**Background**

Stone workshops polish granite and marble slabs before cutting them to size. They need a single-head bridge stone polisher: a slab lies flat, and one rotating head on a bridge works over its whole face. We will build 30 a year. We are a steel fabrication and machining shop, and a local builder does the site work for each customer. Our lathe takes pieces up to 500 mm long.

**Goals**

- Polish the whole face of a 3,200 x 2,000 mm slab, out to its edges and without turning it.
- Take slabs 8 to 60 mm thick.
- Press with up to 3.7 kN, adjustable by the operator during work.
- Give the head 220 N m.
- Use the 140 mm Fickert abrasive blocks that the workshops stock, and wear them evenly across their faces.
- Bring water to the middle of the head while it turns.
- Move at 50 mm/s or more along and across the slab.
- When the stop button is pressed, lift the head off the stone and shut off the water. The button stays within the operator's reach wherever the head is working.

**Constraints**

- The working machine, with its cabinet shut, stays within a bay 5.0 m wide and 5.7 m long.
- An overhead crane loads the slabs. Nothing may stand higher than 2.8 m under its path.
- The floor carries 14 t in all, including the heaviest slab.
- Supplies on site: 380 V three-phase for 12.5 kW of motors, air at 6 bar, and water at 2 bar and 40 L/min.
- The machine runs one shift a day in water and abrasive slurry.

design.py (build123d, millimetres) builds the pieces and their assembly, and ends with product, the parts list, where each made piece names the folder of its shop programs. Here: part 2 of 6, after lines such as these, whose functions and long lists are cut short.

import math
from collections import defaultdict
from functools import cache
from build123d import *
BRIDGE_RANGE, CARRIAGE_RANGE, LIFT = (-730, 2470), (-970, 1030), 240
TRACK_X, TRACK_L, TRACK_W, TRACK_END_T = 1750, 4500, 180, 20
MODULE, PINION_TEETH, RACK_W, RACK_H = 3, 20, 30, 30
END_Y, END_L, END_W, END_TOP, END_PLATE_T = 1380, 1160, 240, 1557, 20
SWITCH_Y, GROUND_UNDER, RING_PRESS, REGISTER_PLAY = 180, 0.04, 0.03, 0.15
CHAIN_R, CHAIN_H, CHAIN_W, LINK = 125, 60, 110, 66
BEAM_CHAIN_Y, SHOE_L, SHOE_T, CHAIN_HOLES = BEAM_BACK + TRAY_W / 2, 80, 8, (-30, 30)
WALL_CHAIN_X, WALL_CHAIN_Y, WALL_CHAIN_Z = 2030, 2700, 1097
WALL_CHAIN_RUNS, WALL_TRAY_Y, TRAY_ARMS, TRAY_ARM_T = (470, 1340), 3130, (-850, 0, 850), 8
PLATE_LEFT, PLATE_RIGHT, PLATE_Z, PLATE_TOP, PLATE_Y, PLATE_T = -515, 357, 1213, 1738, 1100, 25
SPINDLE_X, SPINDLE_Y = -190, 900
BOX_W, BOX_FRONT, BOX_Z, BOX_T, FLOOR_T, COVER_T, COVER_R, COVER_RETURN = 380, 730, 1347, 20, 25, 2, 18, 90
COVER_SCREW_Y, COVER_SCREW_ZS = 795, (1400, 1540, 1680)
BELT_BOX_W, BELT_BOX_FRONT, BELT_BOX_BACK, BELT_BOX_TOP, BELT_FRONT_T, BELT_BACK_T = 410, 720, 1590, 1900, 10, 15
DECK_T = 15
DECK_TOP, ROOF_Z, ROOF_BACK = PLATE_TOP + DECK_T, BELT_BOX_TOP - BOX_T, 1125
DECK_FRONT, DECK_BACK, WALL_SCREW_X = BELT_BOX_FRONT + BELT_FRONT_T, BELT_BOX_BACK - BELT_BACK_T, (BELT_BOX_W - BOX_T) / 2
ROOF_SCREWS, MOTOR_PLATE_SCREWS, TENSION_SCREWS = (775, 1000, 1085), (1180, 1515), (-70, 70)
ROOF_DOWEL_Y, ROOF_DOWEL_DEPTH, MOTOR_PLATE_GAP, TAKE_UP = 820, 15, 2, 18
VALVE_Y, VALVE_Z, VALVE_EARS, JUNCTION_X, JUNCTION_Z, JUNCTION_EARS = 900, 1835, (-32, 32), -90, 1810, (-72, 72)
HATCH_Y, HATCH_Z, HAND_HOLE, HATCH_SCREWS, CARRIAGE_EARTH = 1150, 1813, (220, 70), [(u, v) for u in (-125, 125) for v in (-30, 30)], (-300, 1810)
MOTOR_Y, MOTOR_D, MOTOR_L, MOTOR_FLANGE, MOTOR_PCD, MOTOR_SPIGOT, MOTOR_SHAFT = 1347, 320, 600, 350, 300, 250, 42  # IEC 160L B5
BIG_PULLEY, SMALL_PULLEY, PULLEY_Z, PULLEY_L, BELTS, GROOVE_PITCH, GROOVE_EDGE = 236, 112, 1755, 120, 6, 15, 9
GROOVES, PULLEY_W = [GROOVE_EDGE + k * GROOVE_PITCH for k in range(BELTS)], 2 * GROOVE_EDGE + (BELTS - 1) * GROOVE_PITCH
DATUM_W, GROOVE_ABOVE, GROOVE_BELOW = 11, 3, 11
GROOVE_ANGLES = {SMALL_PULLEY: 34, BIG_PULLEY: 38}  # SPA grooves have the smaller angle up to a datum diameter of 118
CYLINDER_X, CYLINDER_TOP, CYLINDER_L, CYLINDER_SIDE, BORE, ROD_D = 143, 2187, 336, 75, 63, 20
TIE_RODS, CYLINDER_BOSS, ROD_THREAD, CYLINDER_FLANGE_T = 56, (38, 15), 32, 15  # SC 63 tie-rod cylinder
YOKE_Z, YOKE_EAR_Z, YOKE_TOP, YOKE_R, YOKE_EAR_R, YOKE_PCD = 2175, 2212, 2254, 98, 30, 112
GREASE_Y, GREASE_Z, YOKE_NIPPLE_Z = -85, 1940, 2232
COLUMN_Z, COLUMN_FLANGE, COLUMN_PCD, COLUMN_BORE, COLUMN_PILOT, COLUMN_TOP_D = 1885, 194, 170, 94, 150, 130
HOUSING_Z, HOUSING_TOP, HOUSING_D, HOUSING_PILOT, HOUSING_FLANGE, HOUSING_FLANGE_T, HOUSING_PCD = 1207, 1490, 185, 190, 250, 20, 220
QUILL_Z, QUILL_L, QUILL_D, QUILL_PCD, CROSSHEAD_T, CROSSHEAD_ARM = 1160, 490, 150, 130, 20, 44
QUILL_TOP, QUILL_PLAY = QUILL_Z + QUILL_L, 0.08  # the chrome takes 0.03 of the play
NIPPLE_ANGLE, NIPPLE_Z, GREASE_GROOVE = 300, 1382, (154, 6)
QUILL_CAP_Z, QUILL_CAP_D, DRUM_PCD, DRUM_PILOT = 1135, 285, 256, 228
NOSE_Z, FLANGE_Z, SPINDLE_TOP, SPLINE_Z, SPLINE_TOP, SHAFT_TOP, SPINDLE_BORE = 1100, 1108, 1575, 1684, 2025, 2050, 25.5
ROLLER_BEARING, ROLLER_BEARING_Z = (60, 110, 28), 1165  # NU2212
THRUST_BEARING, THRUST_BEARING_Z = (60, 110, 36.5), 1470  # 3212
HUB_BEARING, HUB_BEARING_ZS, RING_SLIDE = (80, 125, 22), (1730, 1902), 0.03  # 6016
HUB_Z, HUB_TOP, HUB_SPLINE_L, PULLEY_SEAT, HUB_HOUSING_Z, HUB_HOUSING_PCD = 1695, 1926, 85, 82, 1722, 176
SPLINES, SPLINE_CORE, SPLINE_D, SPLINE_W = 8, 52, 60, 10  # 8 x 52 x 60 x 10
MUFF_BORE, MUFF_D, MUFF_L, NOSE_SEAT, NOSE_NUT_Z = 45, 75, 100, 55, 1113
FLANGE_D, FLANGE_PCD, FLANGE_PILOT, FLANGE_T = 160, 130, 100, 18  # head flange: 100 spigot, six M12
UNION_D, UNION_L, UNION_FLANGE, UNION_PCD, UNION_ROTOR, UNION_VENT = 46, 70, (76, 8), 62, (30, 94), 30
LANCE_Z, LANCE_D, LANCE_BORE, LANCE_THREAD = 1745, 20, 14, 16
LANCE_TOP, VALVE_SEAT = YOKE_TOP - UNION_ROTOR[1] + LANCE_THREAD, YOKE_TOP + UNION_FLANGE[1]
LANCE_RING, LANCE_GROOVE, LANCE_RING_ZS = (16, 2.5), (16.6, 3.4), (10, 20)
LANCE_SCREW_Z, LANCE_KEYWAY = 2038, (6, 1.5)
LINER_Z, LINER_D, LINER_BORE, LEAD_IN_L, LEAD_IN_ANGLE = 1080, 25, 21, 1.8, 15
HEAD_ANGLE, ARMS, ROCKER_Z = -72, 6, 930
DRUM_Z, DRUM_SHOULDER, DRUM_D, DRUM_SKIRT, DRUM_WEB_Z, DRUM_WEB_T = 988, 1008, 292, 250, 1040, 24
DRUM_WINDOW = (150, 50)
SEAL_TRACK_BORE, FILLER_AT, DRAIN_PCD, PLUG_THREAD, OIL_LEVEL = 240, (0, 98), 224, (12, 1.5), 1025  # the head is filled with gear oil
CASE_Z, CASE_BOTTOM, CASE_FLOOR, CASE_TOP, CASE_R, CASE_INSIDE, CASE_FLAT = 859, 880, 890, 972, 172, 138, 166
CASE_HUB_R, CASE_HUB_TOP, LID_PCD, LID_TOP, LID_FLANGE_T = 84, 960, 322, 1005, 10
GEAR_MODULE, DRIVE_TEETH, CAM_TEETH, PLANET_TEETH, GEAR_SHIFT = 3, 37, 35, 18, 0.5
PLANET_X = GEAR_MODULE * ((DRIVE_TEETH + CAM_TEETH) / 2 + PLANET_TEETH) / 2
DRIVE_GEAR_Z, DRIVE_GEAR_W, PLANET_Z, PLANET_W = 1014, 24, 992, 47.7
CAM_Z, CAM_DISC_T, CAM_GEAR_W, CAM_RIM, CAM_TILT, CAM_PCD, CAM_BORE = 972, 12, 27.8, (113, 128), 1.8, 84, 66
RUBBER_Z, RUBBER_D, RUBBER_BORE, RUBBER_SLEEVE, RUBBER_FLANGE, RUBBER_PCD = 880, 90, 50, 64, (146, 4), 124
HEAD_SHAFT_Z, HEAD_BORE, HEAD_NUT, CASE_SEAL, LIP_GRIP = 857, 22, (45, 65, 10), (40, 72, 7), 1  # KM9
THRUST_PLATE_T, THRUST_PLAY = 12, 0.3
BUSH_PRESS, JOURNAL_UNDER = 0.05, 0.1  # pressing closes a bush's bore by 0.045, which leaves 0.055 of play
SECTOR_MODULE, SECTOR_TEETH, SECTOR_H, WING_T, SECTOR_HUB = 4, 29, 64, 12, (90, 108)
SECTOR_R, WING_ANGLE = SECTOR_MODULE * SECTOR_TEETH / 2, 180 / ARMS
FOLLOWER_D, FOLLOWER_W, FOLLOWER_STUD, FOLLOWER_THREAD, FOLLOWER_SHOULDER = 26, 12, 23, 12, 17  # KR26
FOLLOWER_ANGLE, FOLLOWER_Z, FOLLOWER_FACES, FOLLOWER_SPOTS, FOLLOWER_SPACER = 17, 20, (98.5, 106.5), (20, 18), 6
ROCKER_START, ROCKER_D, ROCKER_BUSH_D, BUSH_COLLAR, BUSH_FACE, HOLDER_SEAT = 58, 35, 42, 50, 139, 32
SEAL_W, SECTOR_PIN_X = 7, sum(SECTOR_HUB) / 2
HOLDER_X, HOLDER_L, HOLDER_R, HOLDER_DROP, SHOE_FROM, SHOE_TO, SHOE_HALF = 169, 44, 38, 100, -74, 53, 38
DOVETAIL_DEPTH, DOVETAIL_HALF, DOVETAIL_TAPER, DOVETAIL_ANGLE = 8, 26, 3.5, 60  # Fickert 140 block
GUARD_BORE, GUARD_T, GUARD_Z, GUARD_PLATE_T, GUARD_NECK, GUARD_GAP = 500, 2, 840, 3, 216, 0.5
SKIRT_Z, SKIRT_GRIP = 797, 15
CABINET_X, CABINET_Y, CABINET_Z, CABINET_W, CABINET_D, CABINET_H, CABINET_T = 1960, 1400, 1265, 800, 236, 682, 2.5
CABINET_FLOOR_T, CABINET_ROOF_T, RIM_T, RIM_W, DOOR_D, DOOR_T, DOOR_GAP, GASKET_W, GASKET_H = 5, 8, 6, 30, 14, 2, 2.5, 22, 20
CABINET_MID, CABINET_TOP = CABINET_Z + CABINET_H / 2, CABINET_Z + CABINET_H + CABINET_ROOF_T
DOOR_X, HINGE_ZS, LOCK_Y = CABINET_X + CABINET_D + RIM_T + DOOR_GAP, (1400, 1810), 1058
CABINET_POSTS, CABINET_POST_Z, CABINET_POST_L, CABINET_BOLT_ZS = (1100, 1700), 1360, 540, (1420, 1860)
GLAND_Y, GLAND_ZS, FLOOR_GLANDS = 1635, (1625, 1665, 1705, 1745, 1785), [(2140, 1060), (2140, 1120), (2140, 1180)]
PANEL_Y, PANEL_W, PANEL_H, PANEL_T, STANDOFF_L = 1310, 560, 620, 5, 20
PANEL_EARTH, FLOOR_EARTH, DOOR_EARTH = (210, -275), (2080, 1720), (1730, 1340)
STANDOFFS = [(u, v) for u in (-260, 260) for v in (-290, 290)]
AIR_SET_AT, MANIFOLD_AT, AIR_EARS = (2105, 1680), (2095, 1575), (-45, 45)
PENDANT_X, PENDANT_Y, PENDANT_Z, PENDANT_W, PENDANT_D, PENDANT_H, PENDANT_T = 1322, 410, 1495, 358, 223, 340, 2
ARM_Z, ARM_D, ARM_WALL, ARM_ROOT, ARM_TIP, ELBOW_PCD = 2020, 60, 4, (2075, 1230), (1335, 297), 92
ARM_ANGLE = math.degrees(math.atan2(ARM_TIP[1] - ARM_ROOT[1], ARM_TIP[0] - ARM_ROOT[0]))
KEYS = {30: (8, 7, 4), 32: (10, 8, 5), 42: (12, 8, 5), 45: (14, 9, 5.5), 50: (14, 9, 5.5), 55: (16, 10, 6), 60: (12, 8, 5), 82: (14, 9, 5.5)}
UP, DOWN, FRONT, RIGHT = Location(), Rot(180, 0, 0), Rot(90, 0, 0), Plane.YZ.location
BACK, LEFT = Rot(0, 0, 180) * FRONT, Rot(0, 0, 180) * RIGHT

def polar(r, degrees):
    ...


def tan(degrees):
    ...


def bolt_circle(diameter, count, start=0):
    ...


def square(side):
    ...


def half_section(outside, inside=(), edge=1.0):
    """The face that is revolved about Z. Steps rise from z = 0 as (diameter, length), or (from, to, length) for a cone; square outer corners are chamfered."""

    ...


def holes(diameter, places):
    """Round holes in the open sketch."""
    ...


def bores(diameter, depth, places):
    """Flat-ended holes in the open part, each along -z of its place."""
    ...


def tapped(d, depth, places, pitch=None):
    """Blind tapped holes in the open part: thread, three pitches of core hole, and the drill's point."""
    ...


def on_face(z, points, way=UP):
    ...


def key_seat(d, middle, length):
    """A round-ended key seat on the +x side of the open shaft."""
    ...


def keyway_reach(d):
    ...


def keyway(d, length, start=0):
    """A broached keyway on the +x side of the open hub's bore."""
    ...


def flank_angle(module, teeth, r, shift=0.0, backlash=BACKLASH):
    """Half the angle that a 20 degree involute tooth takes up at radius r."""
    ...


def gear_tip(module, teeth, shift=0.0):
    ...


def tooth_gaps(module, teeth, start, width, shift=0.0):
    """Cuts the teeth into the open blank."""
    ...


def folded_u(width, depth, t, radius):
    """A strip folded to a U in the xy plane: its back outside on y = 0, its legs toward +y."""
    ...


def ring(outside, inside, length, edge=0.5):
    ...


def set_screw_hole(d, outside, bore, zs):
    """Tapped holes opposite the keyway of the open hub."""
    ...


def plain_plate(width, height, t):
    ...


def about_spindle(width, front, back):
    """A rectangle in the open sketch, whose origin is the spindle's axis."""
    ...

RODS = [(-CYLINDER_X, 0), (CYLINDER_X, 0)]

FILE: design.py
def make_box_floor():
    with BuildPart() as floor:
        with BuildSketch():
            about_spindle(BOX_W - 2 * BOX_T, BOX_FRONT + COVER_T + 2, PLATE_Y)
            holes(HOUSING_PILOT, [(0, 0)])
            holes(12, bolt_circle(HOUSING_PCD, 6, 30))
            holes(9, square(280))  # drains
        extrude(amount=FLOOR_T)
    return floor.part


def make_deck():
    with BuildPart() as deck:
        with BuildSketch():
            about_spindle(BELT_BOX_W, DECK_FRONT, DECK_BACK)
            holes(COLUMN_PILOT, [(0, 0)])
            holes(8, bolt_circle(HUB_HOUSING_PCD, 4, 45))
            holes(ROD_D + 10, RODS)
        extrude(amount=DECK_T)
    return deck.part


def belt_box_side(screw, places, windows=()):
    """places are the (y, z) of its tapped holes in the machine, windows those of its hand holes."""
    height = ROOF_Z - DECK_TOP
    with BuildPart() as side:
        with BuildSketch():
            Rectangle(DECK_BACK - DECK_FRONT, height, align=(Align.MIN, Align.MIN))
            holes(screw, [(y - DECK_FRONT, z - DECK_TOP) for y, z in places])
            for y, z in windows:
                with Locations((y - DECK_FRONT, z - DECK_TOP)):
                    RectangleRounded(*HAND_HOLE, 20, mode=Mode.SUBTRACT)
        extrude(amount=BOX_T)
        tapped(8, 18, [Pos(y - DECK_FRONT, height, BOX_T / 2) * BACK for y in ROOF_SCREWS + MOTOR_PLATE_SCREWS])
        bores(10, ROOF_DOWEL_DEPTH, [Pos(ROOF_DOWEL_Y - DECK_FRONT, height, BOX_T / 2) * BACK])
    return side.part


def make_belt_box_side():
    return belt_box_side(6, [(HATCH_Y + u, HATCH_Z + v) for u, v in HATCH_SCREWS], [(HATCH_Y, HATCH_Z)])


def make_valve_side():
    return belt_box_side(5, [(VALVE_Y + y, VALVE_Z) for y in VALVE_EARS])


def make_belt_hatch():
    with BuildPart() as hatch:
        with BuildSketch():
            RectangleRounded(HAND_HOLE[0] + 60, HAND_HOLE[1] + 20, 8)
            holes(6.6, HATCH_SCREWS)
        extrude(amount=COVER_T)
    return hatch.part


def make_belt_box_front():
    return plain_plate(BELT_BOX_W, BELT_BOX_TOP - PLATE_TOP, BELT_FRONT_T)


def make_belt_box_back():
    height, screw_z = BELT_BOX_TOP - PLATE_TOP, ROOF_Z + BOX_T / 2 - PLATE_TOP
    with BuildPart() as wall:
        with BuildSketch():
            Rectangle(BELT_BOX_W, height, align=(Align.CENTER, Align.MIN))
            with Locations(*((x, screw_z) for x in TENSION_SCREWS)):
                Circle(22)
            holes(11, [(x, screw_z) for x in TENSION_SCREWS])
            holes(5, [(JUNCTION_X - SPINDLE_X + x, JUNCTION_Z - PLATE_TOP) for x in JUNCTION_EARS])
            holes(6, [(CARRIAGE_EARTH[0] - SPINDLE_X, CARRIAGE_EARTH[1] - PLATE_TOP)])
        extrude(amount=BELT_BACK_T)
    return wall.part


ROOF_DOWELS = [(x, ROOF_DOWEL_Y - SPINDLE_Y) for x in (-WALL_SCREW_X, WALL_SCREW_X)]


def make_belt_box_roof():
    """Two dowels hold the column's seat in line with the bores of deck and floor."""
    with BuildPart() as roof:
        with BuildSketch():
            about_spindle(BELT_BOX_W, DECK_FRONT, ROOF_BACK)
            holes(COLUMN_PILOT, [(0, 0)])
            holes(10, bolt_circle(COLUMN_PCD, 6) + ROOF_DOWELS)
            holes(9, [(x, y - SPINDLE_Y) for x in (-WALL_SCREW_X, WALL_SCREW_X) for y in ROOF_SCREWS])
            with Locations(*RODS):
                RectangleRounded(CYLINDER_SIDE + 3, CYLINDER_SIDE + 3, 4, mode=Mode.SUBTRACT)
        extrude(amount=BOX_T)
    return roof.part


MOTOR_SCREWS = [(x, y - MOTOR_Y) for x in (-WALL_SCREW_X, WALL_SCREW_X) for y in MOTOR_PLATE_SCREWS]
MOTOR_SLOTS, MOTOR_SLOT = [(x, y - (TAKE_UP - MOTOR_PLATE_GAP) / 2) for x, y in MOTOR_SCREWS], (TAKE_UP + MOTOR_PLATE_GAP + 9, 9)


def make_motor_plate():
    front, back = ROOF_BACK + MOTOR_PLATE_GAP - MOTOR_Y, DECK_BACK - TAKE_UP - MOTOR_Y
    with BuildPart() as plate:
        with BuildSketch():
            with Locations((0, front)):
                Rectangle(BELT_BOX_W, back - front, align=(Align.CENTER, Align.MIN))
            holes(MOTOR_SPIGOT + REGISTER_PLAY, [(0, 0)])
            holes(16, bolt_circle(MOTOR_PCD, 4, 45))
            holes(8, square(290))  # for lifting eyes
            with Locations(*MOTOR_SLOTS):
                SlotOverall(*MOTOR_SLOT, rotation=90, mode=Mode.SUBTRACT)
        extrude(amount=BOX_T)
        tapped(10, 35, [Pos(x, back, BOX_T / 2) * BACK for x in TENSION_SCREWS])
    return plate.part


def make_chain_bracket():
    with BuildPart() as bracket:
        with BuildSketch():
            with Locations((0, DECK_BACK - BEAM_CHAIN_Y)):
                RectangleRounded(SHOE_L, BEAM_CHAIN_Y + CHAIN_W / 2 + SHOE_T - DECK_BACK, 4, align=(Align.CENTER, Align.MIN))
            holes(6.6, [(0, y) for y in CHAIN_HOLES])
        extrude(amount=SHOE_T)
    return bracket.part


def make_front_cover():
    half = BOX_W / 2 + COVER_T
    with BuildPart() as cover:
        extrude(folded_u(2 * half, COVER_RETURN, COVER_T, COVER_R), PLATE_TOP - BOX_Z - 2)
        bores(6.6, 2 * half, [Pos(half, COVER_SCREW_Y - BOX_FRONT, z - BOX_Z) * RIGHT for z in COVER_SCREW_ZS])
    return cover.part


def make_encoder_pinion():
    with BuildPart() as pinion:
        revolve(half_section([(36, 15), (gear_tip(MODULE, PINION_TEETH), 20)], [(12, 35)], 0.5), Axis.Z)
        tooth_gaps(MODULE, PINION_TEETH, 15, 20)
        set_screw_hole(6, 36, 12, [7.5])
    return pinion.part


# ---------------------------------------------------------------- Lift and spindle


NIPPLE_SEAT = Rot(0, 0, NIPPLE_ANGLE) * Pos(HOUSING_FLANGE / 2, 0, NIPPLE_Z - HOUSING_Z) * RIGHT
GREASE_WAY, HOUSING_SEAT = (HOUSING_FLANGE - QUILL_D) / 2, BOX_Z + FLOOR_T + HOUSING_FLANGE_T
HOUSING_SLOT = (CROSSHEAD_ARM + 4, 2 * (HOUSING_TOP - QUILL_TOP + LIFT + 12), 10)


def quill_housing_blank():
    length, below = HOUSING_TOP - HOUSING_Z, BOX_Z - HOUSING_Z
    with BuildPart() as housing:
        outside = [(HOUSING_D, below), (HOUSING_PILOT - REGISTER_PLAY, FLOOR_T), (HOUSING_FLANGE, HOUSING_FLANGE_T), (HOUSING_D, HOUSING_TOP - HOUSING_SEAT)]
        revolve(half_section(outside, [(QUILL_D + 14, 9), (QUILL_D, length - 9)]), Axis.Z)
    return housing.part


def make_quill_housing():
    """It guides the working quill over 270 mm; the crosshead's arms sink into its slots, and a ring groove spreads the grease."""
    with BuildPart() as housing:
        add(quill_housing_blank())
        bores(*GREASE_GROOVE, [Pos(0, 0, NIPPLE_Z + GREASE_GROOVE[1] / 2 - HOUSING_Z)])
        with BuildSketch(Plane.YZ):
            with Locations((0, HOUSING_TOP - HOUSING_Z)):
                RectangleRounded(*HOUSING_SLOT)
        extrude(amount=HOUSING_D, both=True, mode=Mode.SUBTRACT)
        bores(13.5, HOUSING_FLANGE_T, on_face(HOUSING_SEAT - HOUSING_Z, bolt_circle(HOUSING_PCD, 6, 30)))
        tapped(10, 12, [NIPPLE_SEAT])
        bores(5, GREASE_WAY, [NIPPLE_SEAT])
    return housing.part


def make_quill():
    seat, low, high = ROLLER_BEARING[1], ROLLER_BEARING_Z + ROLLER_BEARING[2] - QUILL_Z, QUILL_TOP - THRUST_BEARING_Z
    with BuildPart() as quill:
        revolve(half_section([(QUILL_D - QUILL_PLAY, QUILL_L)], [(seat, low), (100, QUILL_L - low - high), (seat, high)]), Axis.Z)
        tapped(10, 20, on_face(QUILL_L, bolt_circle(QUILL_PCD, 6, 30)) + on_face(0, bolt_circle(QUILL_PCD, 6, 30), DOWN))
    return quill.part


def make_quill_spacer():
    return ring(THRUST_BEARING[1] - 0.1, 100, QUILL_TOP - THRUST_BEARING_Z - THRUST_BEARING[2])


CAP_PILOT_T, CAP_SINK, NOSE_NECK, NOSE_SEAL = 4, (18, 11), 75, (75, 100, 12)


def make_quill_cap():
    flange, spigot = QUILL_Z - QUILL_CAP_Z, ROLLER_BEARING_Z - QUILL_Z
    with BuildPart() as cap:
        outside = [(DRUM_PILOT - REGISTER_PLAY, CAP_PILOT_T), (QUILL_CAP_D, flange), (ROLLER_BEARING[1] - 0.1, spigot)]
        revolve(half_section(outside, [NOSE_SEAL[1:], (NOSE_NECK + 5, CAP_PILOT_T + flange - NOSE_SEAL[2]), (98, spigot)]), Axis.Z)
        bores(11, CAP_PILOT_T + flange, on_face(0, bolt_circle(QUILL_PCD, 6, 30), DOWN))
        bores(*CAP_SINK, on_face(0, bolt_circle(QUILL_PCD, 6, 30), DOWN))
        bores(9, flange, on_face(CAP_PILOT_T + flange, bolt_circle(DRUM_PCD, 8, 22.5)))
        tapped(8, 14, on_face(CAP_PILOT_T + flange, bolt_circle(DRUM_PCD, 4, 45)))  # for the guard
    return cap.part


def make_crosshead():
    """Its middle follows the quill into the housing, and a V-ring on the spline shaft seals its hole."""
    with BuildPart() as crosshead:
        with BuildSketch():
            Circle(QUILL_D / 2 - 1)
            SlotCenterToCenter(2 * CYLINDER_X, CROSSHEAD_ARM)
            fillet(vertices().filter_by(lambda v: abs(v.X) < CYLINDER_X - 1), 3)
            holes(SPLINE_D + 3, [(0, 0)])
            holes(11, bolt_circle(QUILL_PCD, 6, 30))
            holes(16.5, RODS)
        extrude(amount=CROSSHEAD_T)
    return crosshead.part


RELIEF, NOSE_KEY, MUFF_KEY = 4, (41.5, 45), (25, 40)  # a thread's run-out; a key's middle and length
DIMPLE = (7, 4)  # for the dog of a muff screw, which takes the splines' drag


def make_spindle():
    """The lathe takes 500 mm, so spindle and spline shaft are two pieces in a muff."""
    body, thread = THRUST_BEARING_Z - ROLLER_BEARING_Z - ROLLER_BEARING[2], 15.5
    journal, spigot = ROLLER_BEARING[0] + 0.01, SPINDLE_TOP - THRUST_BEARING_Z - THRUST_BEARING[2] - thread
    outside = [(50, NOSE_NUT_Z - NOSE_Z), (47.5, RELIEF), (NOSE_SEAT - 0.03, ROLLER_BEARING_Z - NOSE_NUT_Z - RELIEF + 0.5), (journal, ROLLER_BEARING[2] - 0.5),
               (70, body), (journal, THRUST_BEARING[2] - RELIEF), (57, RELIEF), (60, thread), (MUFF_BORE - 0.03, spigot)]
    with BuildPart() as spindle:
        revolve(half_section(outside, [(SPINDLE_BORE, SPINDLE_TOP - NOSE_Z)]), Axis.Z)
        key_seat(NOSE_SEAT, *NOSE_KEY)
        key_seat(MUFF_BORE, SPINDLE_TOP - NOSE_Z - MUFF_KEY[0], MUFF_KEY[1])
        bores(*DIMPLE, [Pos(-MUFF_BORE / 2, 0, SPINDLE_TOP - NOSE_Z - MUFF_KEY[0]) * LEFT])
    return spindle.part


def make_nose_flange():
    length, recess = ROLLER_BEARING_Z - FLANGE_Z, NOSE_NUT_Z - FLANGE_Z
    with BuildPart() as sleeve:
        revolve(half_section([(FLANGE_D, 20), (NOSE_NECK, length - 20)], [(FLANGE_PILOT, recess), (NOSE_SEAT, length - recess)]), Axis.Z)
        keyway(NOSE_SEAT, length - recess, recess)
        bores(12, 20, on_face(20, bolt_circle(FLANGE_PCD, 6)))
    return sleeve.part


MUFF_SCREWS = (MUFF_L / 2 - MUFF_KEY[0], MUFF_L / 2 + MUFF_KEY[0])


def make_muff():
    with BuildPart() as muff:
        revolve(half_section([(MUFF_D, MUFF_L)], [(MUFF_BORE, MUFF_L)]), Axis.Z)
        keyway(MUFF_BORE, MUFF_L)
        set_screw_hole(10, MUFF_D, MUFF_BORE, MUFF_SCREWS)
    return muff.part


O_RING, O_RING_SEAT, SHAFT_NECK = (LINER_D, 3), (LINER_D + 4.8, 3.8), 46
SPLINE_FLAT, SPLINE_PLAY, SPLINE_CUT = SPLINE_CORE / 2 * math.cos(math.pi / SPLINES), 0.15, 8
SPLINE_CUT_L = SPLINE_TOP - SPLINE_Z + SPLINE_CUT
SPLINE_CUTS = [(way * (SPLINE_W - SPLINE_PLAY + SPLINE_CUT) / 2, SPLINE_Z - SPINDLE_TOP + SPLINE_CUT_L / 2) for way in (-1, 1)]


def make_spline_shaft():
    """Straight-sided splines above a plain land for the V-ring; the root between them is two flats."""
    length, spigot = SHAFT_TOP - SPINDLE_TOP, MUFF_L / 2
    with BuildPart() as shaft:
        outside = [(MUFF_BORE - 0.03, spigot), (SPLINE_D, SPLINE_TOP - SPINDLE_TOP - spigot), (SHAFT_NECK, SHAFT_TOP - SPLINE_TOP)]
        revolve(half_section(outside, [(SPINDLE_BORE, length)], 0.5), Axis.Z)
        for k in range(SPLINES):
            with BuildSketch(Plane(Rot(0, 0, 360 * k / SPLINES) * Pos(SPLINE_FLAT, 0, 0) * RIGHT)):
                with Locations(*SPLINE_CUTS):
                    SlotOverall(SPLINE_CUT_L, SPLINE_CUT, rotation=90)
            extrude(amount=SPLINE_W, mode=Mode.SUBTRACT)
        key_seat(MUFF_BORE, *MUFF_KEY)
        bores(*DIMPLE, [Pos(-MUFF_BORE / 2, 0, MUFF_KEY[0]) * LEFT])
        bores(8, SHAFT_NECK / 2, [Pos(-SHAFT_NECK / 2, 0, LANCE_SCREW_Z - SPINDLE_TOP) * LEFT])
    return shaft.part


def make_water_liner():
    """One tube takes the water through both shafts, so the quill holds no water joint; the lance screw's dog passes through its hole.

    Its foot enters the head's O-ring, and its mouth takes those of the lance, each over an ISO 3601-2 lead-in.
    """
    plain, taper = SHAFT_TOP - LINER_Z - LEAD_IN_L, 2 * LEAD_IN_L * tan(LEAD_IN_ANGLE)
    with BuildPart() as liner:
        outside, inside = [(LINER_D - taper, LINER_D, LEAD_IN_L), (LINER_D, plain)], [(LINER_BORE, plain), (LINER_BORE, LINER_BORE + taper, LEAD_IN_L)]
        revolve(half_section(outside, inside, edge=0), Axis.Z)
        bores(6, LINER_D / 2, [Pos(-LINER_D / 2, 0, LANCE_SCREW_Z - LINER_Z) * LEFT])
    return liner.part


PULLEY_RECESS, SPLINE_REACH = (180, 45), SPLINE_D / 2 + 0.2
PULLEY_SHOULDER = PULLEY_Z + PULLEY_RECESS[1]
PULLEY_KEY = (PULLEY_SHOULDER + 38 - HUB_Z, 63)


def make_spline_hub():
    (bore, _, width), (low, high) = HUB_BEARING, HUB_BEARING_ZS
    outside = [(bore - 2, low - HUB_Z), (bore + 0.01, width), (92, PULLEY_SHOULDER - low - width), (PULLEY_SEAT - 0.03, high - PULLEY_SHOULDER), (bore + 0.01, HUB_TOP - high)]
    with BuildPart() as hub:
        revolve(half_section(outside, [(SPLINE_CORE + 0.2, HUB_SPLINE_L), (SPLINE_D + 3, HUB_TOP - HUB_Z - HUB_SPLINE_L)]), Axis.Z)
        with BuildSketch():
            with PolarLocations(0, SPLINES // 2, angular_range=180):
                Rectangle(2 * SPLINE_REACH, SPLINE_W)
        extrude(amount=HUB_SPLINE_L + 2, mode=Mode.SUBTRACT)
        key_seat(PULLEY_SEAT, *PULLEY_KEY)
    return hub.part


HUB_FLANGE_T = PLATE_TOP - HUB_HOUSING_Z


def make_hub_housing():
    """It is bolted under the deck, which leaves the belt box's height to the pulley."""
    length, shoulder = DECK_TOP - HUB_HOUSING_Z, HUB_BEARING_ZS[0] - HUB_HOUSING_Z
    with BuildPart() as housing:
        revolve(half_section([(200, HUB_FLANGE_T), (COLUMN_PILOT - REGISTER_PLAY, DECK_T)], [(114, shoulder), (HUB_BEARING[1] - RING_PRESS, length - shoulder)]), Axis.Z)
        bores(9, HUB_FLANGE_T, on_face(HUB_FLANGE_T, bolt_circle(HUB_HOUSING_PCD, 4, 45)))
    return housing.part


def belt_rim(datum):
    """The steps of a pulley's rim with its V grooves."""
    outside, root, slope = datum + 2 * GROOVE_ABOVE, datum - 2 * GROOVE_BELOW, tan(GROOVE_ANGLES[datum] / 2)
    flank, floor = (GROOVE_ABOVE + GROOVE_BELOW) * slope, DATUM_W - 2 * GROOVE_BELOW * slope
    steps, z = [], 0
    for middle in GROOVES:
        steps += [(outside, middle - floor / 2 - flank - z), (outside, root, flank), (root, floor), (root, outside, flank)]
        z = middle + floor / 2 + flank
    return [*steps, (outside, PULLEY_W - z)]


BIG_HUB, SMALL_HUB, PULLEY_SCREW_Z = 120, 80, 107


def pulley(datum, hub, inside):
    """inside are the steps of its bore; the last one is the seat."""
    bore, seat = inside[-1]
    with BuildPart() as part:
        revolve(half_section([*belt_rim(datum), (hub, PULLEY_L - PULLEY_W)], inside), Axis.Z)
        keyway(bore, seat, PULLEY_L - seat)
        set_screw_hole(10, hub, bore, [PULLEY_SCREW_Z])
    return part.part


def make_spindle_pulley():
    return pulley(BIG_PULLEY, BIG_HUB, [PULLEY_RECESS, (PULLEY_SEAT, PULLEY_L - PULLEY_RECESS[1])])


def make_motor_pulley():
    return pulley(SMALL_PULLEY, SMALL_HUB, [(MOTOR_SHAFT, PULLEY_L)])


COLUMN_L, COLUMN_FLANGE_T, COLUMN_CORE, YOKE_PILOT_T = YOKE_Z - COLUMN_Z, 20, 88, 5
COLUMN_NECK, COLUMN_FOOT = 147, BELT_BOX_TOP - COLUMN_Z
COLUMN_BARREL = [(COLUMN_NECK - 1, 143, 65), (143, 137, 8), (137, COLUMN_TOP_D, COLUMN_L - COLUMN_FOOT - COLUMN_FLANGE_T - 73)]
# At the back, a weep hole over the bearing and a hole for the key of the lance screw
COLUMN_HOLES = [(d, Rot(0, 0, HEAD_ANGLE) * Pos(-COLUMN_NECK / 2, 0, z - COLUMN_Z) * LEFT) for d, z in ((6, 1928), (14, LANCE_SCREW_Z))]


def make_column():
    """It slides over the upper hub bearing, whose outer ring floats in it."""
    seat = HUB_BEARING_ZS[1] + HUB_BEARING[2] + 0.3 - COLUMN_Z
    with BuildPart() as column:
        inside = [(HUB_BEARING[1] + RING_SLIDE, seat), (114, 6), (COLUMN_CORE, COLUMN_L - seat - 14), (COLUMN_BORE, 8)]
        revolve(half_section([(COLUMN_PILOT - REGISTER_PLAY, COLUMN_FOOT), (COLUMN_FLANGE, COLUMN_FLANGE_T), *COLUMN_BARREL], inside), Axis.Z)
        bores(11, COLUMN_FLANGE_T, on_face(COLUMN_FOOT + COLUMN_FLANGE_T, bolt_circle(COLUMN_PCD, 6)))
        tapped(8, 18, on_face(COLUMN_L, bolt_circle(YOKE_PCD, 4, 45)))
        bores(8, 40, [Pos(0, -COLUMN_NECK / 2, GREASE_Z - COLUMN_Z) * FRONT])
        for d, place in COLUMN_HOLES:
            bores(d, 40, [place])
    return column.part


YOKE_BOSS_R, YOKE_DRAFT, YOKE_POCKET = 70, 2, 84


def yoke_plan():
    """The outline of the yoke: a round middle and two ears, joined by tangents."""
    lean = math.degrees(math.acos((YOKE_R - YOKE_EAR_R) / CYLINDER_X))
    ear_x, ear_y = polar(YOKE_EAR_R, lean)
    flank = [polar(YOKE_R, lean), (CYLINDER_X + ear_x, ear_y)]
    right = [*((x, -y) for x, y in flank), *flank[::-1]]
    with BuildSketch() as plan:
        Polygon(*right, *((-x, -y) for x, y in right), align=None)
        Circle(YOKE_R)
        with Locations(*RODS):
            Circle(YOKE_EAR_R)
    return plan.sketch


def yoke_casting(stock=0):
    """About the underside of its ears; stock lies on top and under the boss."""
    drop, collar = YOKE_EAR_Z - YOKE_Z, 15 + YOKE_PILOT_T + stock
    with BuildPart() as yoke:
        extrude(yoke_plan(), YOKE_TOP - YOKE_EAR_Z + stock, taper=YOKE_DRAFT)
        boss = half_section([(2 * (YOKE_BOSS_R - collar * tan(YOKE_DRAFT)), 2 * YOKE_BOSS_R, collar), (2 * YOKE_BOSS_R, 2 * YOKE_R - 8, drop - 15)], edge=0)
        revolve(boss.moved(Pos(0, 0, 15 - drop - collar)), Axis.Z)
        with BuildSketch(Plane.XY.offset(-drop - YOKE_PILOT_T - 3)):
            Circle(YOKE_POCKET / 2)
        extrude(amount=drop + YOKE_PILOT_T + 3, taper=YOKE_DRAFT, mode=Mode.SUBTRACT)
        fillet(edges().filter_by(lambda edge: abs(edge.center().Z) < 0.01 and edge.center().length < YOKE_POCKET / 2), 6)
    return yoke.part


YOKE_PILOT = COLUMN_BORE - 0.1
YOKE_NIPPLE, TELL_TALE = Pos(0, 0.5 - YOKE_R, YOKE_NIPPLE_Z - YOKE_EAR_Z) * FRONT, Pos(0, YOKE_R, YOKE_TOP - UNION_VENT - YOKE_EAR_Z) * BACK


def make_yoke():
    drop, height = YOKE_EAR_Z - YOKE_Z, YOKE_TOP - YOKE_EAR_Z
    depth = height + drop + YOKE_PILOT_T
    with BuildPart() as yoke:
        add(yoke_casting())
        with BuildSketch(Plane.XY.offset(-drop)):
            Circle(YOKE_R)
            holes(YOKE_PILOT, [(0, 0)])
        extrude(amount=-YOKE_PILOT_T, mode=Mode.SUBTRACT)
        bores(UNION_D, depth, [Pos(0, 0, height)])
        tapped(6, 12, on_face(height, bolt_circle(UNION_PCD, 4, 45)))
        bores(8, YOKE_R, [TELL_TALE])  # a leak of the union's seal shows here
        bores(9, depth, on_face(height, bolt_circle(YOKE_PCD, 4, 45)))
        bores(13.5, depth, on_face(height, RODS))
        bores(10, depth, [Pos(0, GREASE_Y, height)])
        bores(10, YOKE_R + GREASE_Y, [YOKE_NIPPLE])
    return yoke.part


def make_cylinder_flange():
    with BuildPart() as flange:
        with BuildSketch():
            RectangleRounded(CYLINDER_SIDE, CYLINDER_SIDE, 8)
            holes(12, [(0, 0)])
            holes(8.5, square(TIE_RODS))
        extrude(amount=CYLINDER_FLANGE_T)
    return flange.part


def make_cylinder_hanger():
    return ring(55, 13.5, YOKE_EAR_Z - CYLINDER_TOP - CYLINDER_FLANGE_T, edge=2)


LANCE_SLOT_Z, LANCE_SLOT_L = LANCE_SCREW_Z - LIFT / 2 - LANCE_Z, LIFT + 2 * LANCE_KEYWAY[0]


def make_water_lance():
    """A screw's dog in its keyway turns it with the spindle, so its two O-rings only slide; it draws out upward with the union."""
    groove, width = LANCE_GROOVE
    with BuildPart() as lance:
        add(ring(LANCE_D, LANCE_BORE, LANCE_TOP - LANCE_Z, edge=0.8))
        for z in LANCE_RING_ZS:
            steps_from(z - width / 2, [(LANCE_D + 1, width)], [(groove, width)], mode=Mode.SUBTRACT)
        with BuildSketch(Plane.YZ.offset(-LANCE_D / 2)):
            with Locations((0, LANCE_SLOT_Z)):
                SlotOverall(LANCE_SLOT_L, LANCE_KEYWAY[0], rotation=90)
        extrude(amount=LANCE_KEYWAY[1], mode=Mode.SUBTRACT)
    return lance.part


# ---------------------------------------------------------------- Head

DRUM_L, DRUM_SEAL, DRUM_POCKET = QUILL_CAP_Z - DRUM_Z, (65, 85, 10), 228
WINDOW_MIDDLE, PLANETS = DRUM_WEB_Z + DRUM_WEB_T + DRUM_WINDOW[1] / 2 - DRUM_Z, [(-PLANET_X, 0), (PLANET_X, 0)]


def make_head_drum():
    """Its windows let a spanner at the head's flange, and water off its web."""
    pocket, skirt = DRUM_WEB_Z - DRUM_Z, DRUM_SHOULDER - DRUM_Z
    outside = [(SEAL_TRACK_BORE + 0.08, skirt), (DRUM_D, 50), (DRUM_D, DRUM_D - 12, 20), (DRUM_D - 12, DRUM_L - skirt - 70)]
    inside = [(DRUM_POCKET, pocket), (DRUM_SEAL[0] + 4, DRUM_WEB_T - DRUM_SEAL[2]), DRUM_SEAL[1:], (DRUM_PILOT, DRUM_L - pocket - DRUM_WEB_T)]
    with BuildPart() as drum:
        revolve(half_section(outside, inside, 1.5), Axis.Z)
        with BuildSketch(Plane.XZ):
            with Locations((0, WINDOW_MIDDLE)):
                RectangleRounded(*DRUM_WINDOW, 12)
        extrude(amount=DRUM_D, both=True, mode=Mode.SUBTRACT)
        bores(16, DRUM_WEB_T, on_face(pocket + DRUM_WEB_T, PLANETS))
        bores(PLUG_THREAD[0], DRUM_WEB_T, on_face(pocket + DRUM_WEB_T, [FILLER_AT]))
        tapped(8, 13, on_face(DRUM_L, bolt_circle(DRUM_PCD, 8, 22.5)))
    return drum.part


def make_seal_track():
    """A hardened, ground and chromed ring on the drum's skirt, on which the lid's seal runs."""
    return ring(DRUM_SKIRT, SEAL_TRACK_BORE, DRUM_SHOULDER - DRUM_Z, edge=1)


def front_half():
    """Keeps only what lies toward -y of the open part."""
    with Locations((0, -GUARD_GAP, 0)):
        Box(2 * GUARD_BORE, GUARD_BORE, 2 * GUARD_BORE, align=(Align.CENTER, Align.MAX, Align.CENTER), mode=Mode.INTERSECT)


def make_guard_plate():
    """Half of the guard's top; it lies on the quill cap, round the heads of the drum's bolts."""
    with BuildPart() as plate:
        with BuildSketch():
            Circle(GUARD_BORE / 2 + GUARD_T)
            holes(GUARD_NECK, [(0, 0)])
            holes(20, bolt_circle(DRUM_PCD, 8, 22.5))
            holes(9, bolt_circle(DRUM_PCD, 4, 45))
        extrude(amount=GUARD_PLATE_T)
        front_half()
    return plate.part


def make_guard_shell():
    """It ends above the faces of worn blocks, so that it stays off the slab."""
    height = QUILL_Z - GUARD_Z
    with BuildPart() as shell:
        steps_from(0, [(GUARD_BORE + 2 * GUARD_T, height)], [(GUARD_BORE, height)])
        front_half()
    return shell.part


def make_guard_skirt():
    """A rubber lip that grips the shell's lower edge and bends on the slab as the blocks wear."""
    drop, middle = GUARD_Z - SKIRT_Z, GUARD_BORE + GUARD_T
    lip, grip = drop - 5, SKIRT_GRIP + 5
    with BuildPart() as skirt:
        steps_from(0, [(middle + 3, lip), (middle + 7, grip)], [(middle - 3, lip), (middle - 7, grip)])
        steps_from(drop, [(GUARD_BORE + 2 * GUARD_T, SKIRT_GRIP + 1)], [(GUARD_BORE, SKIRT_GRIP + 1)], mode=Mode.SUBTRACT)
        front_half()
    return skirt.part


WASHER_T, JOURNAL_D, GEAR_SEAT, GEAR_KEY_L, RUBBER_KEY = 2, 58, 60, 20, (74, 70)
HEAD_BLEND, HEAD_SPIGOT_T, NUT_POCKET = (100, 22), 4.5, 76
NOSE_GAP = 0.5  # under the spindle's end, so that the head seats on its flange alone


def make_head_shaft():
    """A cone blends it into its flange, whose pocket takes the nose nut."""
    collar, gear_top, thread = CAM_Z - WASHER_T, DRIVE_GEAR_Z + DRIVE_GEAR_W, HEAD_NUT[2] + 1
    outside = [(CASE_SEAL[0], RUBBER_Z - thread - HEAD_SHAFT_Z), (HEAD_NUT[0], thread), (HEAD_NUT[0] - 2.5, RELIEF), (RUBBER_BORE - 0.03, collar - RUBBER_Z - RELIEF),
               (JOURNAL_D - JOURNAL_UNDER, DRIVE_GEAR_Z - collar), (GEAR_SEAT + 0.04, DRIVE_GEAR_W), (DRUM_SEAL[0], FLANGE_Z - FLANGE_T - HEAD_BLEND[1] - gear_top),
               (DRUM_SEAL[0], *HEAD_BLEND), (FLANGE_D, FLANGE_T), (FLANGE_PILOT - 0.1, HEAD_SPIGOT_T)]
    inside = [(HEAD_BORE, LINER_Z - HEAD_SHAFT_Z), (LINER_D + 0.2, NOSE_Z - LINER_Z - O_RING_SEAT[1]), (O_RING_SEAT[0], O_RING_SEAT[1] - NOSE_GAP),
              (NUT_POCKET, FLANGE_Z + HEAD_SPIGOT_T - NOSE_Z + NOSE_GAP)]
    with BuildPart() as shaft:
        revolve(half_section(outside, inside, 0.6), Axis.Z)
        bores(13.5, FLANGE_T, on_face(FLANGE_Z - HEAD_SHAFT_Z, bolt_circle(FLANGE_PCD, 6)))
        key_seat(GEAR_SEAT, DRIVE_GEAR_Z + DRIVE_GEAR_W / 2 - HEAD_SHAFT_Z, GEAR_KEY_L)
        key_seat(RUBBER_BORE, *RUBBER_KEY)
    return shaft.part


def make_drive_gear():
    with BuildPart() as gear:
        revolve(half_section([(gear_tip(GEAR_MODULE, DRIVE_TEETH, -GEAR_SHIFT), DRIVE_GEAR_W)], [(GEAR_SEAT, DRIVE_GEAR_W)], 0.5), Axis.Z)
        tooth_gaps(GEAR_MODULE, DRIVE_TEETH, 0, DRIVE_GEAR_W, -GEAR_SHIFT)
        keyway(GEAR_SEAT, DRIVE_GEAR_W)
    return gear.part


PLANET_PIN, PLANET_SEAT, PLANET_BUSH, PIN_SHOULDER, HEAVY_WASHER = 20, 15.97, (20, 23, 40), 54, (25, 10.5, 4)
PIN_HEAD, PIN_OIL_WAY, PIN_OIL_Z = (30, 4), 4, 30


def make_planet():
    """It meshes with both gears, which differ by two teeth, so the cam gains 2/35 of a turn on each turn of the head."""
    with BuildPart() as gear:
        revolve(half_section([(gear_tip(GEAR_MODULE, PLANET_TEETH), PLANET_W)], [(PLANET_BUSH[1], PLANET_W)], 0.5), Axis.Z)
        tooth_gaps(GEAR_MODULE, PLANET_TEETH, 0, PLANET_W)
    return gear.part

def make_planet_pin():
    """Its head stands in the oil, which rises through it to the middle of the bush."""
    with BuildPart() as pin:
        revolve(half_section([PIN_HEAD, (PLANET_PIN - 0.05, PIN_SHOULDER - PIN_HEAD[1]), (PLANET_SEAT, DRUM_WEB_T - 2), (7.7, RELIEF), (10, 11.5)], edge=0.8), Axis.Z)
        bores(PIN_OIL_WAY, PIN_OIL_Z + PIN_OIL_WAY, [DOWN])
        bores(PIN_OIL_WAY - 1, PLANET_PIN, [Pos(PLANET_PIN / 2, 0, PIN_OIL_Z) * RIGHT])
    return pin.part


def make_planet_thrust_washer():
    return ring(PIN_HEAD[0] + 2, PLANET_PIN + 0.5, WASHER_T, edge=0)


# A sector's wing lies square to the line between two rockers, on the back cone of a bevel gear.
WING_CENTRE = SECTOR_R / math.sin(math.radians(WING_ANGLE))
WINGS = [Plane((WING_CENTRE, 0, 0), (*polar(1, side * (90 + WING_ANGLE)), 0), (*polar(1, side * WING_ANGLE), 0)) for side in (1, -1)]
# A follower's axis points at the spindle's, so that its roller rolls true on the cam.
FOLLOWER_AXIS = Pos(0, 0, FOLLOWER_Z) * Rot(0, 0, FOLLOWER_ANGLE) * RIGHT
CAM_ANGLE = HEAD_ANGLE + FOLLOWER_ANGLE
CAM_FACE = ROCKER_Z + FOLLOWER_Z + FOLLOWER_D / 2 + 0.15
CAM_GEAR_ANGLE = HEAD_ANGLE * DRIVE_TEETH / CAM_TEETH
CAM_SCREWS = bolt_circle(CAM_PCD, 4, 45)


def make_cam_gear():
    with BuildPart() as gear:
        revolve(half_section([(gear_tip(GEAR_MODULE, CAM_TEETH, GEAR_SHIFT), CAM_GEAR_W)], [(CAM_BORE, CAM_GEAR_W)], 0.5), Axis.Z)
        tooth_gaps(GEAR_MODULE, CAM_TEETH, 0, CAM_GEAR_W, GEAR_SHIFT)
        tapped(6, 14, on_face(0, bolt_circle(CAM_PCD, 4, 45 + CAM_ANGLE - CAM_GEAR_ANGLE), DOWN))
    return gear.part


CAM_SKIRT = 15


def make_cam():
    """A bell whose rim is cut off aslant: one wave a turn."""
    inner, outer = CAM_RIM
    with BuildPart() as cam:
        bell = half_section([(2 * outer, CAM_SKIRT + CAM_DISC_T)], [(2 * inner, CAM_SKIRT), (CAM_BORE, CAM_DISC_T)], 0.5)
        revolve(bell.moved(Pos(0, 0, -CAM_SKIRT)), Axis.Z)
        split(bisect_by=Plane(Pos(0, 0, CAM_FACE - CAM_Z) * Rot(CAM_TILT, 0, 0)), keep=Keep.TOP)
        bores(6.6, CAM_DISC_T, on_face(CAM_DISC_T, CAM_SCREWS))
    return cam.part


OIL_GROOVE = (4, JOURNAL_D / 2 + 1)


def make_cam_bush():
    length = CAM_DISC_T + CAM_GEAR_W
    with BuildPart() as bush:
        add(ring(CAM_BORE + BUSH_PRESS, JOURNAL_D, length))
        Box(OIL_GROOVE[1], OIL_GROOVE[0], length, align=(Align.MIN, Align.CENTER, Align.MIN), mode=Mode.SUBTRACT)
    return bush.part


def make_thrust_washer():
    return ring(CAM_BORE + 6, JOURNAL_D + 0.5, WASHER_T, edge=0)


def make_thrust_plate():
    """The head nut clamps it to the shaft. It takes the case's thrust when polishing and its weight when raised, so the rubber only drives."""
    return ring(RUBBER_D - 0.4, RUBBER_BORE + 0.5, THRUST_PLATE_T)


CASE_DRAFT, CASE_REGISTER, CASE_SHOULDER, DRAINS = 2, (296, 6), CASE_SEAL[1], bolt_circle(DRAIN_PCD, 2, WING_ANGLE)
LID_RING, LID_RING_SEAT = (CASE_REGISTER[0], 3), (CASE_REGISTER[0] + 7.8, 2.3)
RUBBER_SCREWS, BUSH_SEAT_Z = bolt_circle(RUBBER_PCD, ARMS, WING_ANGLE), -BUSH_COLLAR / 2 - 2
ROCKER_JOURNAL, ROCKER_SEAL = 25, (ROCKER_D, 47, SEAL_W)


def case_casting(stock=0):
    """The bowl of the head about its rockers' plane; stock lies on the rim's face, both ends of the hub and its bore."""
    top, bottom, floor, lean = CASE_TOP - ROCKER_Z, CASE_BOTTOM - ROCKER_Z, CASE_FLOOR - ROCKER_Z, tan(CASE_DRAFT)
    hub_top, hub_bottom, bore = CASE_HUB_TOP - ROCKER_Z, CASE_Z - ROCKER_Z, CASE_SHOULDER / 2 - 2 * stock
    with BuildPart() as bowl:
        with BuildSketch(Plane.XZ):
            Polygon((bore, hub_bottom - stock), (68 - stock / 2, hub_bottom - stock), (80, bottom), (CASE_R - (top - bottom) * lean, bottom), (CASE_R + stock * lean, top + stock),
                    (CASE_INSIDE + stock * lean, top + stock), (CASE_INSIDE - (top - floor) * lean, floor), (CASE_HUB_R, floor),
                    (CASE_HUB_R - (hub_top + stock - floor) * lean, hub_top + stock), (bore, hub_top + stock), align=None)
            fillet(vertices().filter_by(lambda v: abs(v.Y - bottom) < 0.01 and v.X > CASE_INSIDE), 22)
            fillet(vertices().filter_by(lambda v: abs(v.Y - floor) < 0.01), 4)
        revolve(axis=Axis.Z)
    return bowl.part


def bush_seats():
    """Flats inside the wall, on which the bushes' collars bear against the rockers' outward pull."""
    with BuildSketch() as seats:
        with PolarLocations(BUSH_FACE - 20, ARMS):
            RectangleRounded(40, BUSH_COLLAR + 24, 10)
    return seats.sketch


def make_head_case():
    top = CASE_TOP - ROCKER_Z
    with BuildPart() as case:
        add(case_casting())
        bores(*CASE_REGISTER, [Pos(0, 0, top)])
        bores(*LID_RING_SEAT, [Pos(0, 0, top)])
        extrude(bush_seats().moved(Pos(0, 0, BUSH_SEAT_Z)), top - BUSH_SEAT_Z, mode=Mode.SUBTRACT)
        bores(RUBBER_D, CASE_TOP - RUBBER_Z, [Pos(0, 0, top)])
        with BuildSketch():
            Circle(CASE_R + 30)
            RegularPolygon(CASE_FLAT, ARMS, major_radius=False, rotation=WING_ANGLE, mode=Mode.SUBTRACT)
        extrude(amount=100, both=True, mode=Mode.SUBTRACT)
        flats = [Rot(0, 0, 360 * k / ARMS) * Pos(CASE_FLAT, 0, 0) * RIGHT for k in range(ARMS)]
        bores(*ROCKER_SEAL[1:], flats)
        bores(ROCKER_BUSH_D, CASE_FLAT - SECTOR_HUB[1], flats)
        bores(ROCKER_JOURNAL, CASE_FLAT - ROCKER_START + 0.2, flats)
        tapped(8, 18, on_face(top, bolt_circle(LID_PCD, ARMS, WING_ANGLE)))
        tapped(8, 14, on_face(CASE_HUB_TOP - ROCKER_Z, RUBBER_SCREWS))
        bores(PLUG_THREAD[0], CASE_FLOOR - CASE_BOTTOM, on_face(CASE_FLOOR - ROCKER_Z, DRAINS))
    return case.part


LID_SEAL = (DRUM_SKIRT, 280, 15)


def make_head_lid():
    pilot, length = CASE_REGISTER[1] - 0.5, LID_TOP - CASE_TOP
    with BuildPart() as lid:
        outside = [(CASE_REGISTER[0] - REGISTER_PLAY, pilot), (2 * CASE_R - 4, LID_FLANGE_T), (304, 298, length - LID_FLANGE_T)]
        revolve(half_section(outside, [(264, pilot + length - LID_SEAL[2]), LID_SEAL[1:]], 1.5).moved(Pos(0, 0, -pilot)), Axis.Z)
        bores(9, LID_FLANGE_T, on_face(LID_FLANGE_T, bolt_circle(LID_PCD, ARMS, WING_ANGLE)))
    return lid.part


SECTOR_BORE, SECTOR_PLAY, HOLDER_KEY = 30, 0.08, (HOLDER_X + HOLDER_L / 2 - ROCKER_START, 32)


def make_rocker_shaft():
    inner, outer = SECTOR_HUB
    steps = [(ROCKER_JOURNAL - 0.06, inner - 2 - ROCKER_START), (SECTOR_BORE - SECTOR_PLAY, outer - inner + 2), (ROCKER_D - JOURNAL_UNDER, HOLDER_X - outer), (HOLDER_SEAT - 0.03, HOLDER_L - 0.5)]
    with BuildPart() as shaft:
        revolve(half_section(steps), Axis.Z)
        tapped(12, 22, [Pos(0, 0, HOLDER_X + HOLDER_L - 0.5 - ROCKER_START)])
        key_seat(HOLDER_SEAT, *HOLDER_KEY)
        bores(8, 2 * SECTOR_BORE, [Pos(0, SECTOR_BORE, SECTOR_PIN_X - ROCKER_START) * BACK])
    return shaft.part


def make_rocker_bush():
    body, collar = CASE_FLAT - SEAL_W - BUSH_FACE, BUSH_FACE - SECTOR_HUB[1] - 0.2
    with BuildPart() as bush:
        revolve(half_section([(ROCKER_BUSH_D + BUSH_PRESS, body), (BUSH_COLLAR, collar)], [(ROCKER_D, body + collar)]), Axis.Z)
    return bush.part


def wing_edge(teeth):
    """The toothed edge of a wing in its own plane, from -y to +y; the roots are round."""
    tip, base, step = SECTOR_R + SECTOR_MODULE, SECTOR_R * math.cos(math.radians(20)), 360 / SECTOR_TEETH
    flank = [(r, flank_angle(SECTOR_MODULE, SECTOR_TEETH, r, backlash=0.3)) for r in (base, SECTOR_R, tip)]
    foot, land = flank[0][1], flank[-1][1]
    root = base - base * math.radians(step / 2 - foot)
    middles = [(k - (teeth - 1) / 2) * step for k in range(teeth)]
    first, last = polar(base, middles[0] - step + foot), polar(base, middles[-1] + step - foot)
    edges = [Edge.make_line((first[0] - 5, -SECTOR_H / 2 - 6), first)]
    for middle in [middles[0] - step, *middles]:
        if middle in middles:
            edges.append(Edge.make_three_point_arc(*(polar(r, middle - a) for r, a in flank)))
            edges.append(Edge.make_three_point_arc(polar(tip, middle - land), polar(tip, middle), polar(tip, middle + land)))
            edges.append(Edge.make_three_point_arc(*(polar(r, middle + a) for r, a in flank[::-1])))
        edges.append(Edge.make_three_point_arc(polar(base, middle + foot), polar(root, middle + step / 2), polar(base, middle + step - foot)))
    return [*edges, Edge.make_line(last, (last[0] - 5, SECTOR_H / 2 + 6))]


def beyond_teeth(teeth):
    """The outline of what is cut from the end of a wing."""
    edge = wing_edge(teeth)
    first, last = edge[0] @ 0, edge[-1] @ 1
    return Wire([*edge, *Wire.make_polygon([last, (SECTOR_R + 18, last.Y), (SECTOR_R + 18, first.Y), first], close=False).edges()])


WING_TEETH = (5, 4)


def sector_plan():
    """The hub and its two wings from above, before the teeth are cut."""
    inner, outer = SECTOR_HUB
    half = []
    for along, depth in ((outer, WING_T / 2), (inner, -WING_T / 2)):
        tip = WINGS[0].from_local_coords((SECTOR_R + SECTOR_MODULE + 1, 0, depth))
        half.append([(along, tip.Y - (along - tip.X) / tan(WING_ANGLE)), (tip.X, tip.Y)])
    right = half[0] + half[1][::-1]
    with BuildSketch() as plan:
        Polygon(*right, *((x, -y) for x, y in right[::-1]), align=None)
        fillet(vertices().filter_by(lambda v: abs(v.X - inner) < 0.01), 10)
    return plan.sketch


def make_sector():
    with BuildPart() as sector:
        extrude(sector_plan(), SECTOR_H / 2, both=True)
        for wing, teeth in zip(WINGS, WING_TEETH):
            extrude(wing * Face(beyond_teeth(teeth)), WING_T, both=True, mode=Mode.SUBTRACT)
        bores(SECTOR_BORE, 30, [Pos(SECTOR_HUB[1], 0, 0) * RIGHT])
        bores(8, SECTOR_H, [Pos(SECTOR_PIN_X, 0, SECTOR_H / 2)])
        for d, r, way in zip(FOLLOWER_SPOTS, FOLLOWER_FACES, (UP, DOWN)):
            bores(d, WING_T, [FOLLOWER_AXIS * Pos(0, 0, r) * way])
        bores(10, WING_T, [FOLLOWER_AXIS * Pos(0, 0, FOLLOWER_FACES[1])])
    return sector.part


def make_follower_spacer():
    return ring(FOLLOWER_SHOULDER, 10.2, FOLLOWER_SPACER, edge=0.3)


HOLDER_DRAFT = 1.5


def holder_casting(stock=0):
    """Hub, leg and shoe, about the hub's inner face; stock lies on both ends of the hub and under the shoe."""
    sole, shoe_top = -HOLDER_DROP - stock, -HOLDER_DROP + 20
    with BuildPart() as holder:
        with BuildSketch(Plane.XZ):
            with Locations((HOLDER_L / 2, 0)):
                Rectangle(HOLDER_L + 2 * stock + 2, 3 * HOLDER_R)
        extrude(amount=HOLDER_R + 1, both=True, taper=HOLDER_DRAFT)
        Cylinder(HOLDER_R, 3 * HOLDER_L, rotation=(0, 90, 0), mode=Mode.INTERSECT)
        with BuildSketch(Plane.XZ):
            Polygon((7, 0), (7, -58), (SHOE_FROM + 14, shoe_top + 3), (SHOE_FROM + 8, shoe_top - 5), (SHOE_TO - 3, shoe_top - 5), (HOLDER_L - 4, -50), (HOLDER_L - 4, 0), align=None)
            fillet(vertices().filter_by(lambda v: -60 < v.Y < -40), 12)
        extrude(amount=22, both=True, taper=HOLDER_DRAFT)
        with BuildSketch(Plane.XZ):
            Polygon((SHOE_FROM, sole - 1), (SHOE_TO, sole - 1), (SHOE_TO, shoe_top), (SHOE_FROM, shoe_top), align=None)
            fillet(vertices().group_by(Axis.Y)[-1], 6)
        extrude(amount=SHOE_HALF, both=True, taper=HOLDER_DRAFT)
    return holder.part


def dovetail_half(x):
    return DOVETAIL_HALF - (x - SHOE_FROM) * tan(DOVETAIL_TAPER)


def dovetail(start, end):
    """The tapered guide that an abrasive block wedges into as the head spins."""
    sections = []
    for x in (start, end):
        mouth, top = dovetail_half(x), dovetail_half(x) + DOVETAIL_DEPTH / tan(DOVETAIL_ANGLE)
        corners = [(mouth, 0), (top, DOVETAIL_DEPTH), (-top, DOVETAIL_DEPTH), (-mouth, 0)]
        sections.append(Wire.make_polygon([(x, y, z - HOLDER_DROP) for y, z in corners]))
    return Solid.make_loft(sections, ruled=True)


def make_tool_holder():
    with BuildPart() as holder:
        add(holder_casting())
        bores(2 * HOLDER_R + 2, 5, [Pos(0, 0, 0) * RIGHT, Pos(HOLDER_L, 0, 0) * LEFT])
        split(bisect_by=Plane.XY.offset(-HOLDER_DROP), keep=Keep.TOP)
        bores(HOLDER_SEAT, HOLDER_L, [Pos(HOLDER_L, 0, 0) * RIGHT])
        Box(HOLDER_L, keyway_reach(HOLDER_SEAT), KEYS[HOLDER_SEAT][0], align=(Align.MIN, Align.MIN, Align.CENTER), mode=Mode.SUBTRACT)
        add(dovetail(SHOE_FROM - 1, SHOE_TO + 1), mode=Mode.SUBTRACT)
    return holder.part


HOLDER_CAP_T = 6


def make_holder_cap():
    return ring(70, 13.5, HOLDER_CAP_T, edge=0)


# ---------------------------------------------------------------- Switch cabinet and pendant

POST_SECTION, GLAND_HOLE, SHELL_R = (CABINET_X - TRACK_X - END_W / 2, 60, 8, 16), 25.5, 3
AIR_SCREWS = [(x + ear, z) for x, z in (AIR_SET_AT, MANIFOLD_AT) for ear in AIR_EARS]
WALL_SHOE_Y = WALL_CHAIN_Y - WALL_CHAIN_RUNS[1] + SHOE_L / 2


def make_cabinet_post():
    width, depth, wall, corner = POST_SECTION
    with BuildPart() as post:
        with BuildSketch():
            RectangleRounded(width, depth, corner)
            RectangleRounded(width - 2 * wall, depth - 2 * wall, corner - wall, mode=Mode.SUBTRACT)
        extrude(amount=CABINET_POST_L)
        bores(8, wall, [Pos(width / 2, 0, z - CABINET_POST_Z) * RIGHT for z in CABINET_BOLT_ZS])
    return post.part


def make_cabinet_shell():
    def on_back(points):
        return [Pos(CABINET_Y - y, CABINET_T, z - CABINET_Z) * BACK for y, z in points]

    with BuildPart() as shell:
        extrude(folded_u(CABINET_W, CABINET_D, CABINET_T, SHELL_R), CABINET_H)
        bores(9, CABINET_T, on_back([(y, z) for y in CABINET_POSTS for z in CABINET_BOLT_ZS]))
        bores(8.7, CABINET_T, on_back([(PANEL_Y + u, CABINET_MID + v) for u, v in STANDOFFS]))
        bores(GLAND_HOLE, CABINET_T, on_back([(GLAND_Y, z) for z in GLAND_ZS]))
        bores(5.5, CABINET_T, [Pos(CABINET_W / 2, x - CABINET_X, z - CABINET_Z) * RIGHT for x, z in AIR_SCREWS])
    return shell.part


def shell_end(width, depth, t, sheet, hole_sets):
    """A roof or floor that closes a folded shell, in that shell's frame."""
    with BuildPart() as plate:
        with BuildSketch():
            Rectangle(width, depth, align=(Align.CENTER, Align.MIN))
            fillet(vertices().group_by(Axis.Y)[0], SHELL_R + sheet)
            for diameter, places in hole_sets:
                holes(diameter, places)
        extrude(amount=t)
    return plate.part


def in_cabinet(points):
    return [(CABINET_Y - y, x - CABINET_X) for x, y in points]


def in_pendant(points):
    return [(PENDANT_X - x, PENDANT_Y - y) for x, y in points]


def elbow_screws(centre):
    return [(centre[0] + x, centre[1] + y) for x, y in bolt_circle(ELBOW_PCD, 4, 45 + ARM_ANGLE)]


def make_cabinet_roof():
    return shell_end(CABINET_W, CABINET_D, CABINET_ROOF_T, CABINET_T, [(40, in_cabinet([ARM_ROOT])), (6.6, in_cabinet(elbow_screws(ARM_ROOT)))])


def make_cabinet_floor():
    shoe = [(WALL_CHAIN_X + x, WALL_SHOE_Y) for x in CHAIN_HOLES]
    return shell_end(CABINET_W, CABINET_D, CABINET_FLOOR_T, CABINET_T, [(GLAND_HOLE, in_cabinet(FLOOR_GLANDS)), (6.6, in_cabinet(shoe)), (6, in_cabinet([FLOOR_EARTH]))])


DOOR_H = CABINET_H + CABINET_ROOF_T + CABINET_FLOOR_T
DOOR_MID = CABINET_TOP - DOOR_H / 2


def make_cabinet_rim():
    with BuildPart() as rim:
        with BuildSketch():
            Rectangle(CABINET_W, DOOR_H)
            RectangleRounded(CABINET_W - 2 * RIM_W, DOOR_H - 2 * RIM_W, 8, mode=Mode.SUBTRACT)
        extrude(amount=RIM_T)
    return rim.part


def make_cabinet_door():
    """A tray with its face outside on y = 0; the four flanges stop short of the corners."""
    corner = 2 * (SHELL_R + DOOR_T)
    with BuildPart() as door:
        extrude(folded_u(CABINET_W, DOOR_D, DOOR_T, SHELL_R), (DOOR_H - corner) / 2, both=True)
        extrude(folded_u(DOOR_H, DOOR_D, DOOR_T, SHELL_R).rotate(Axis.Y, 90), (CABINET_W - corner) / 2, both=True)
        bores(22.5, DOOR_T, [Pos(LOCK_Y - CABINET_Y, DOOR_T, 0) * BACK])
    return door.part


def switchgear_screws(height, place):
    return [(place[0], place[1] + way * (height / 2 + 8)) for way in (-1, 1)]
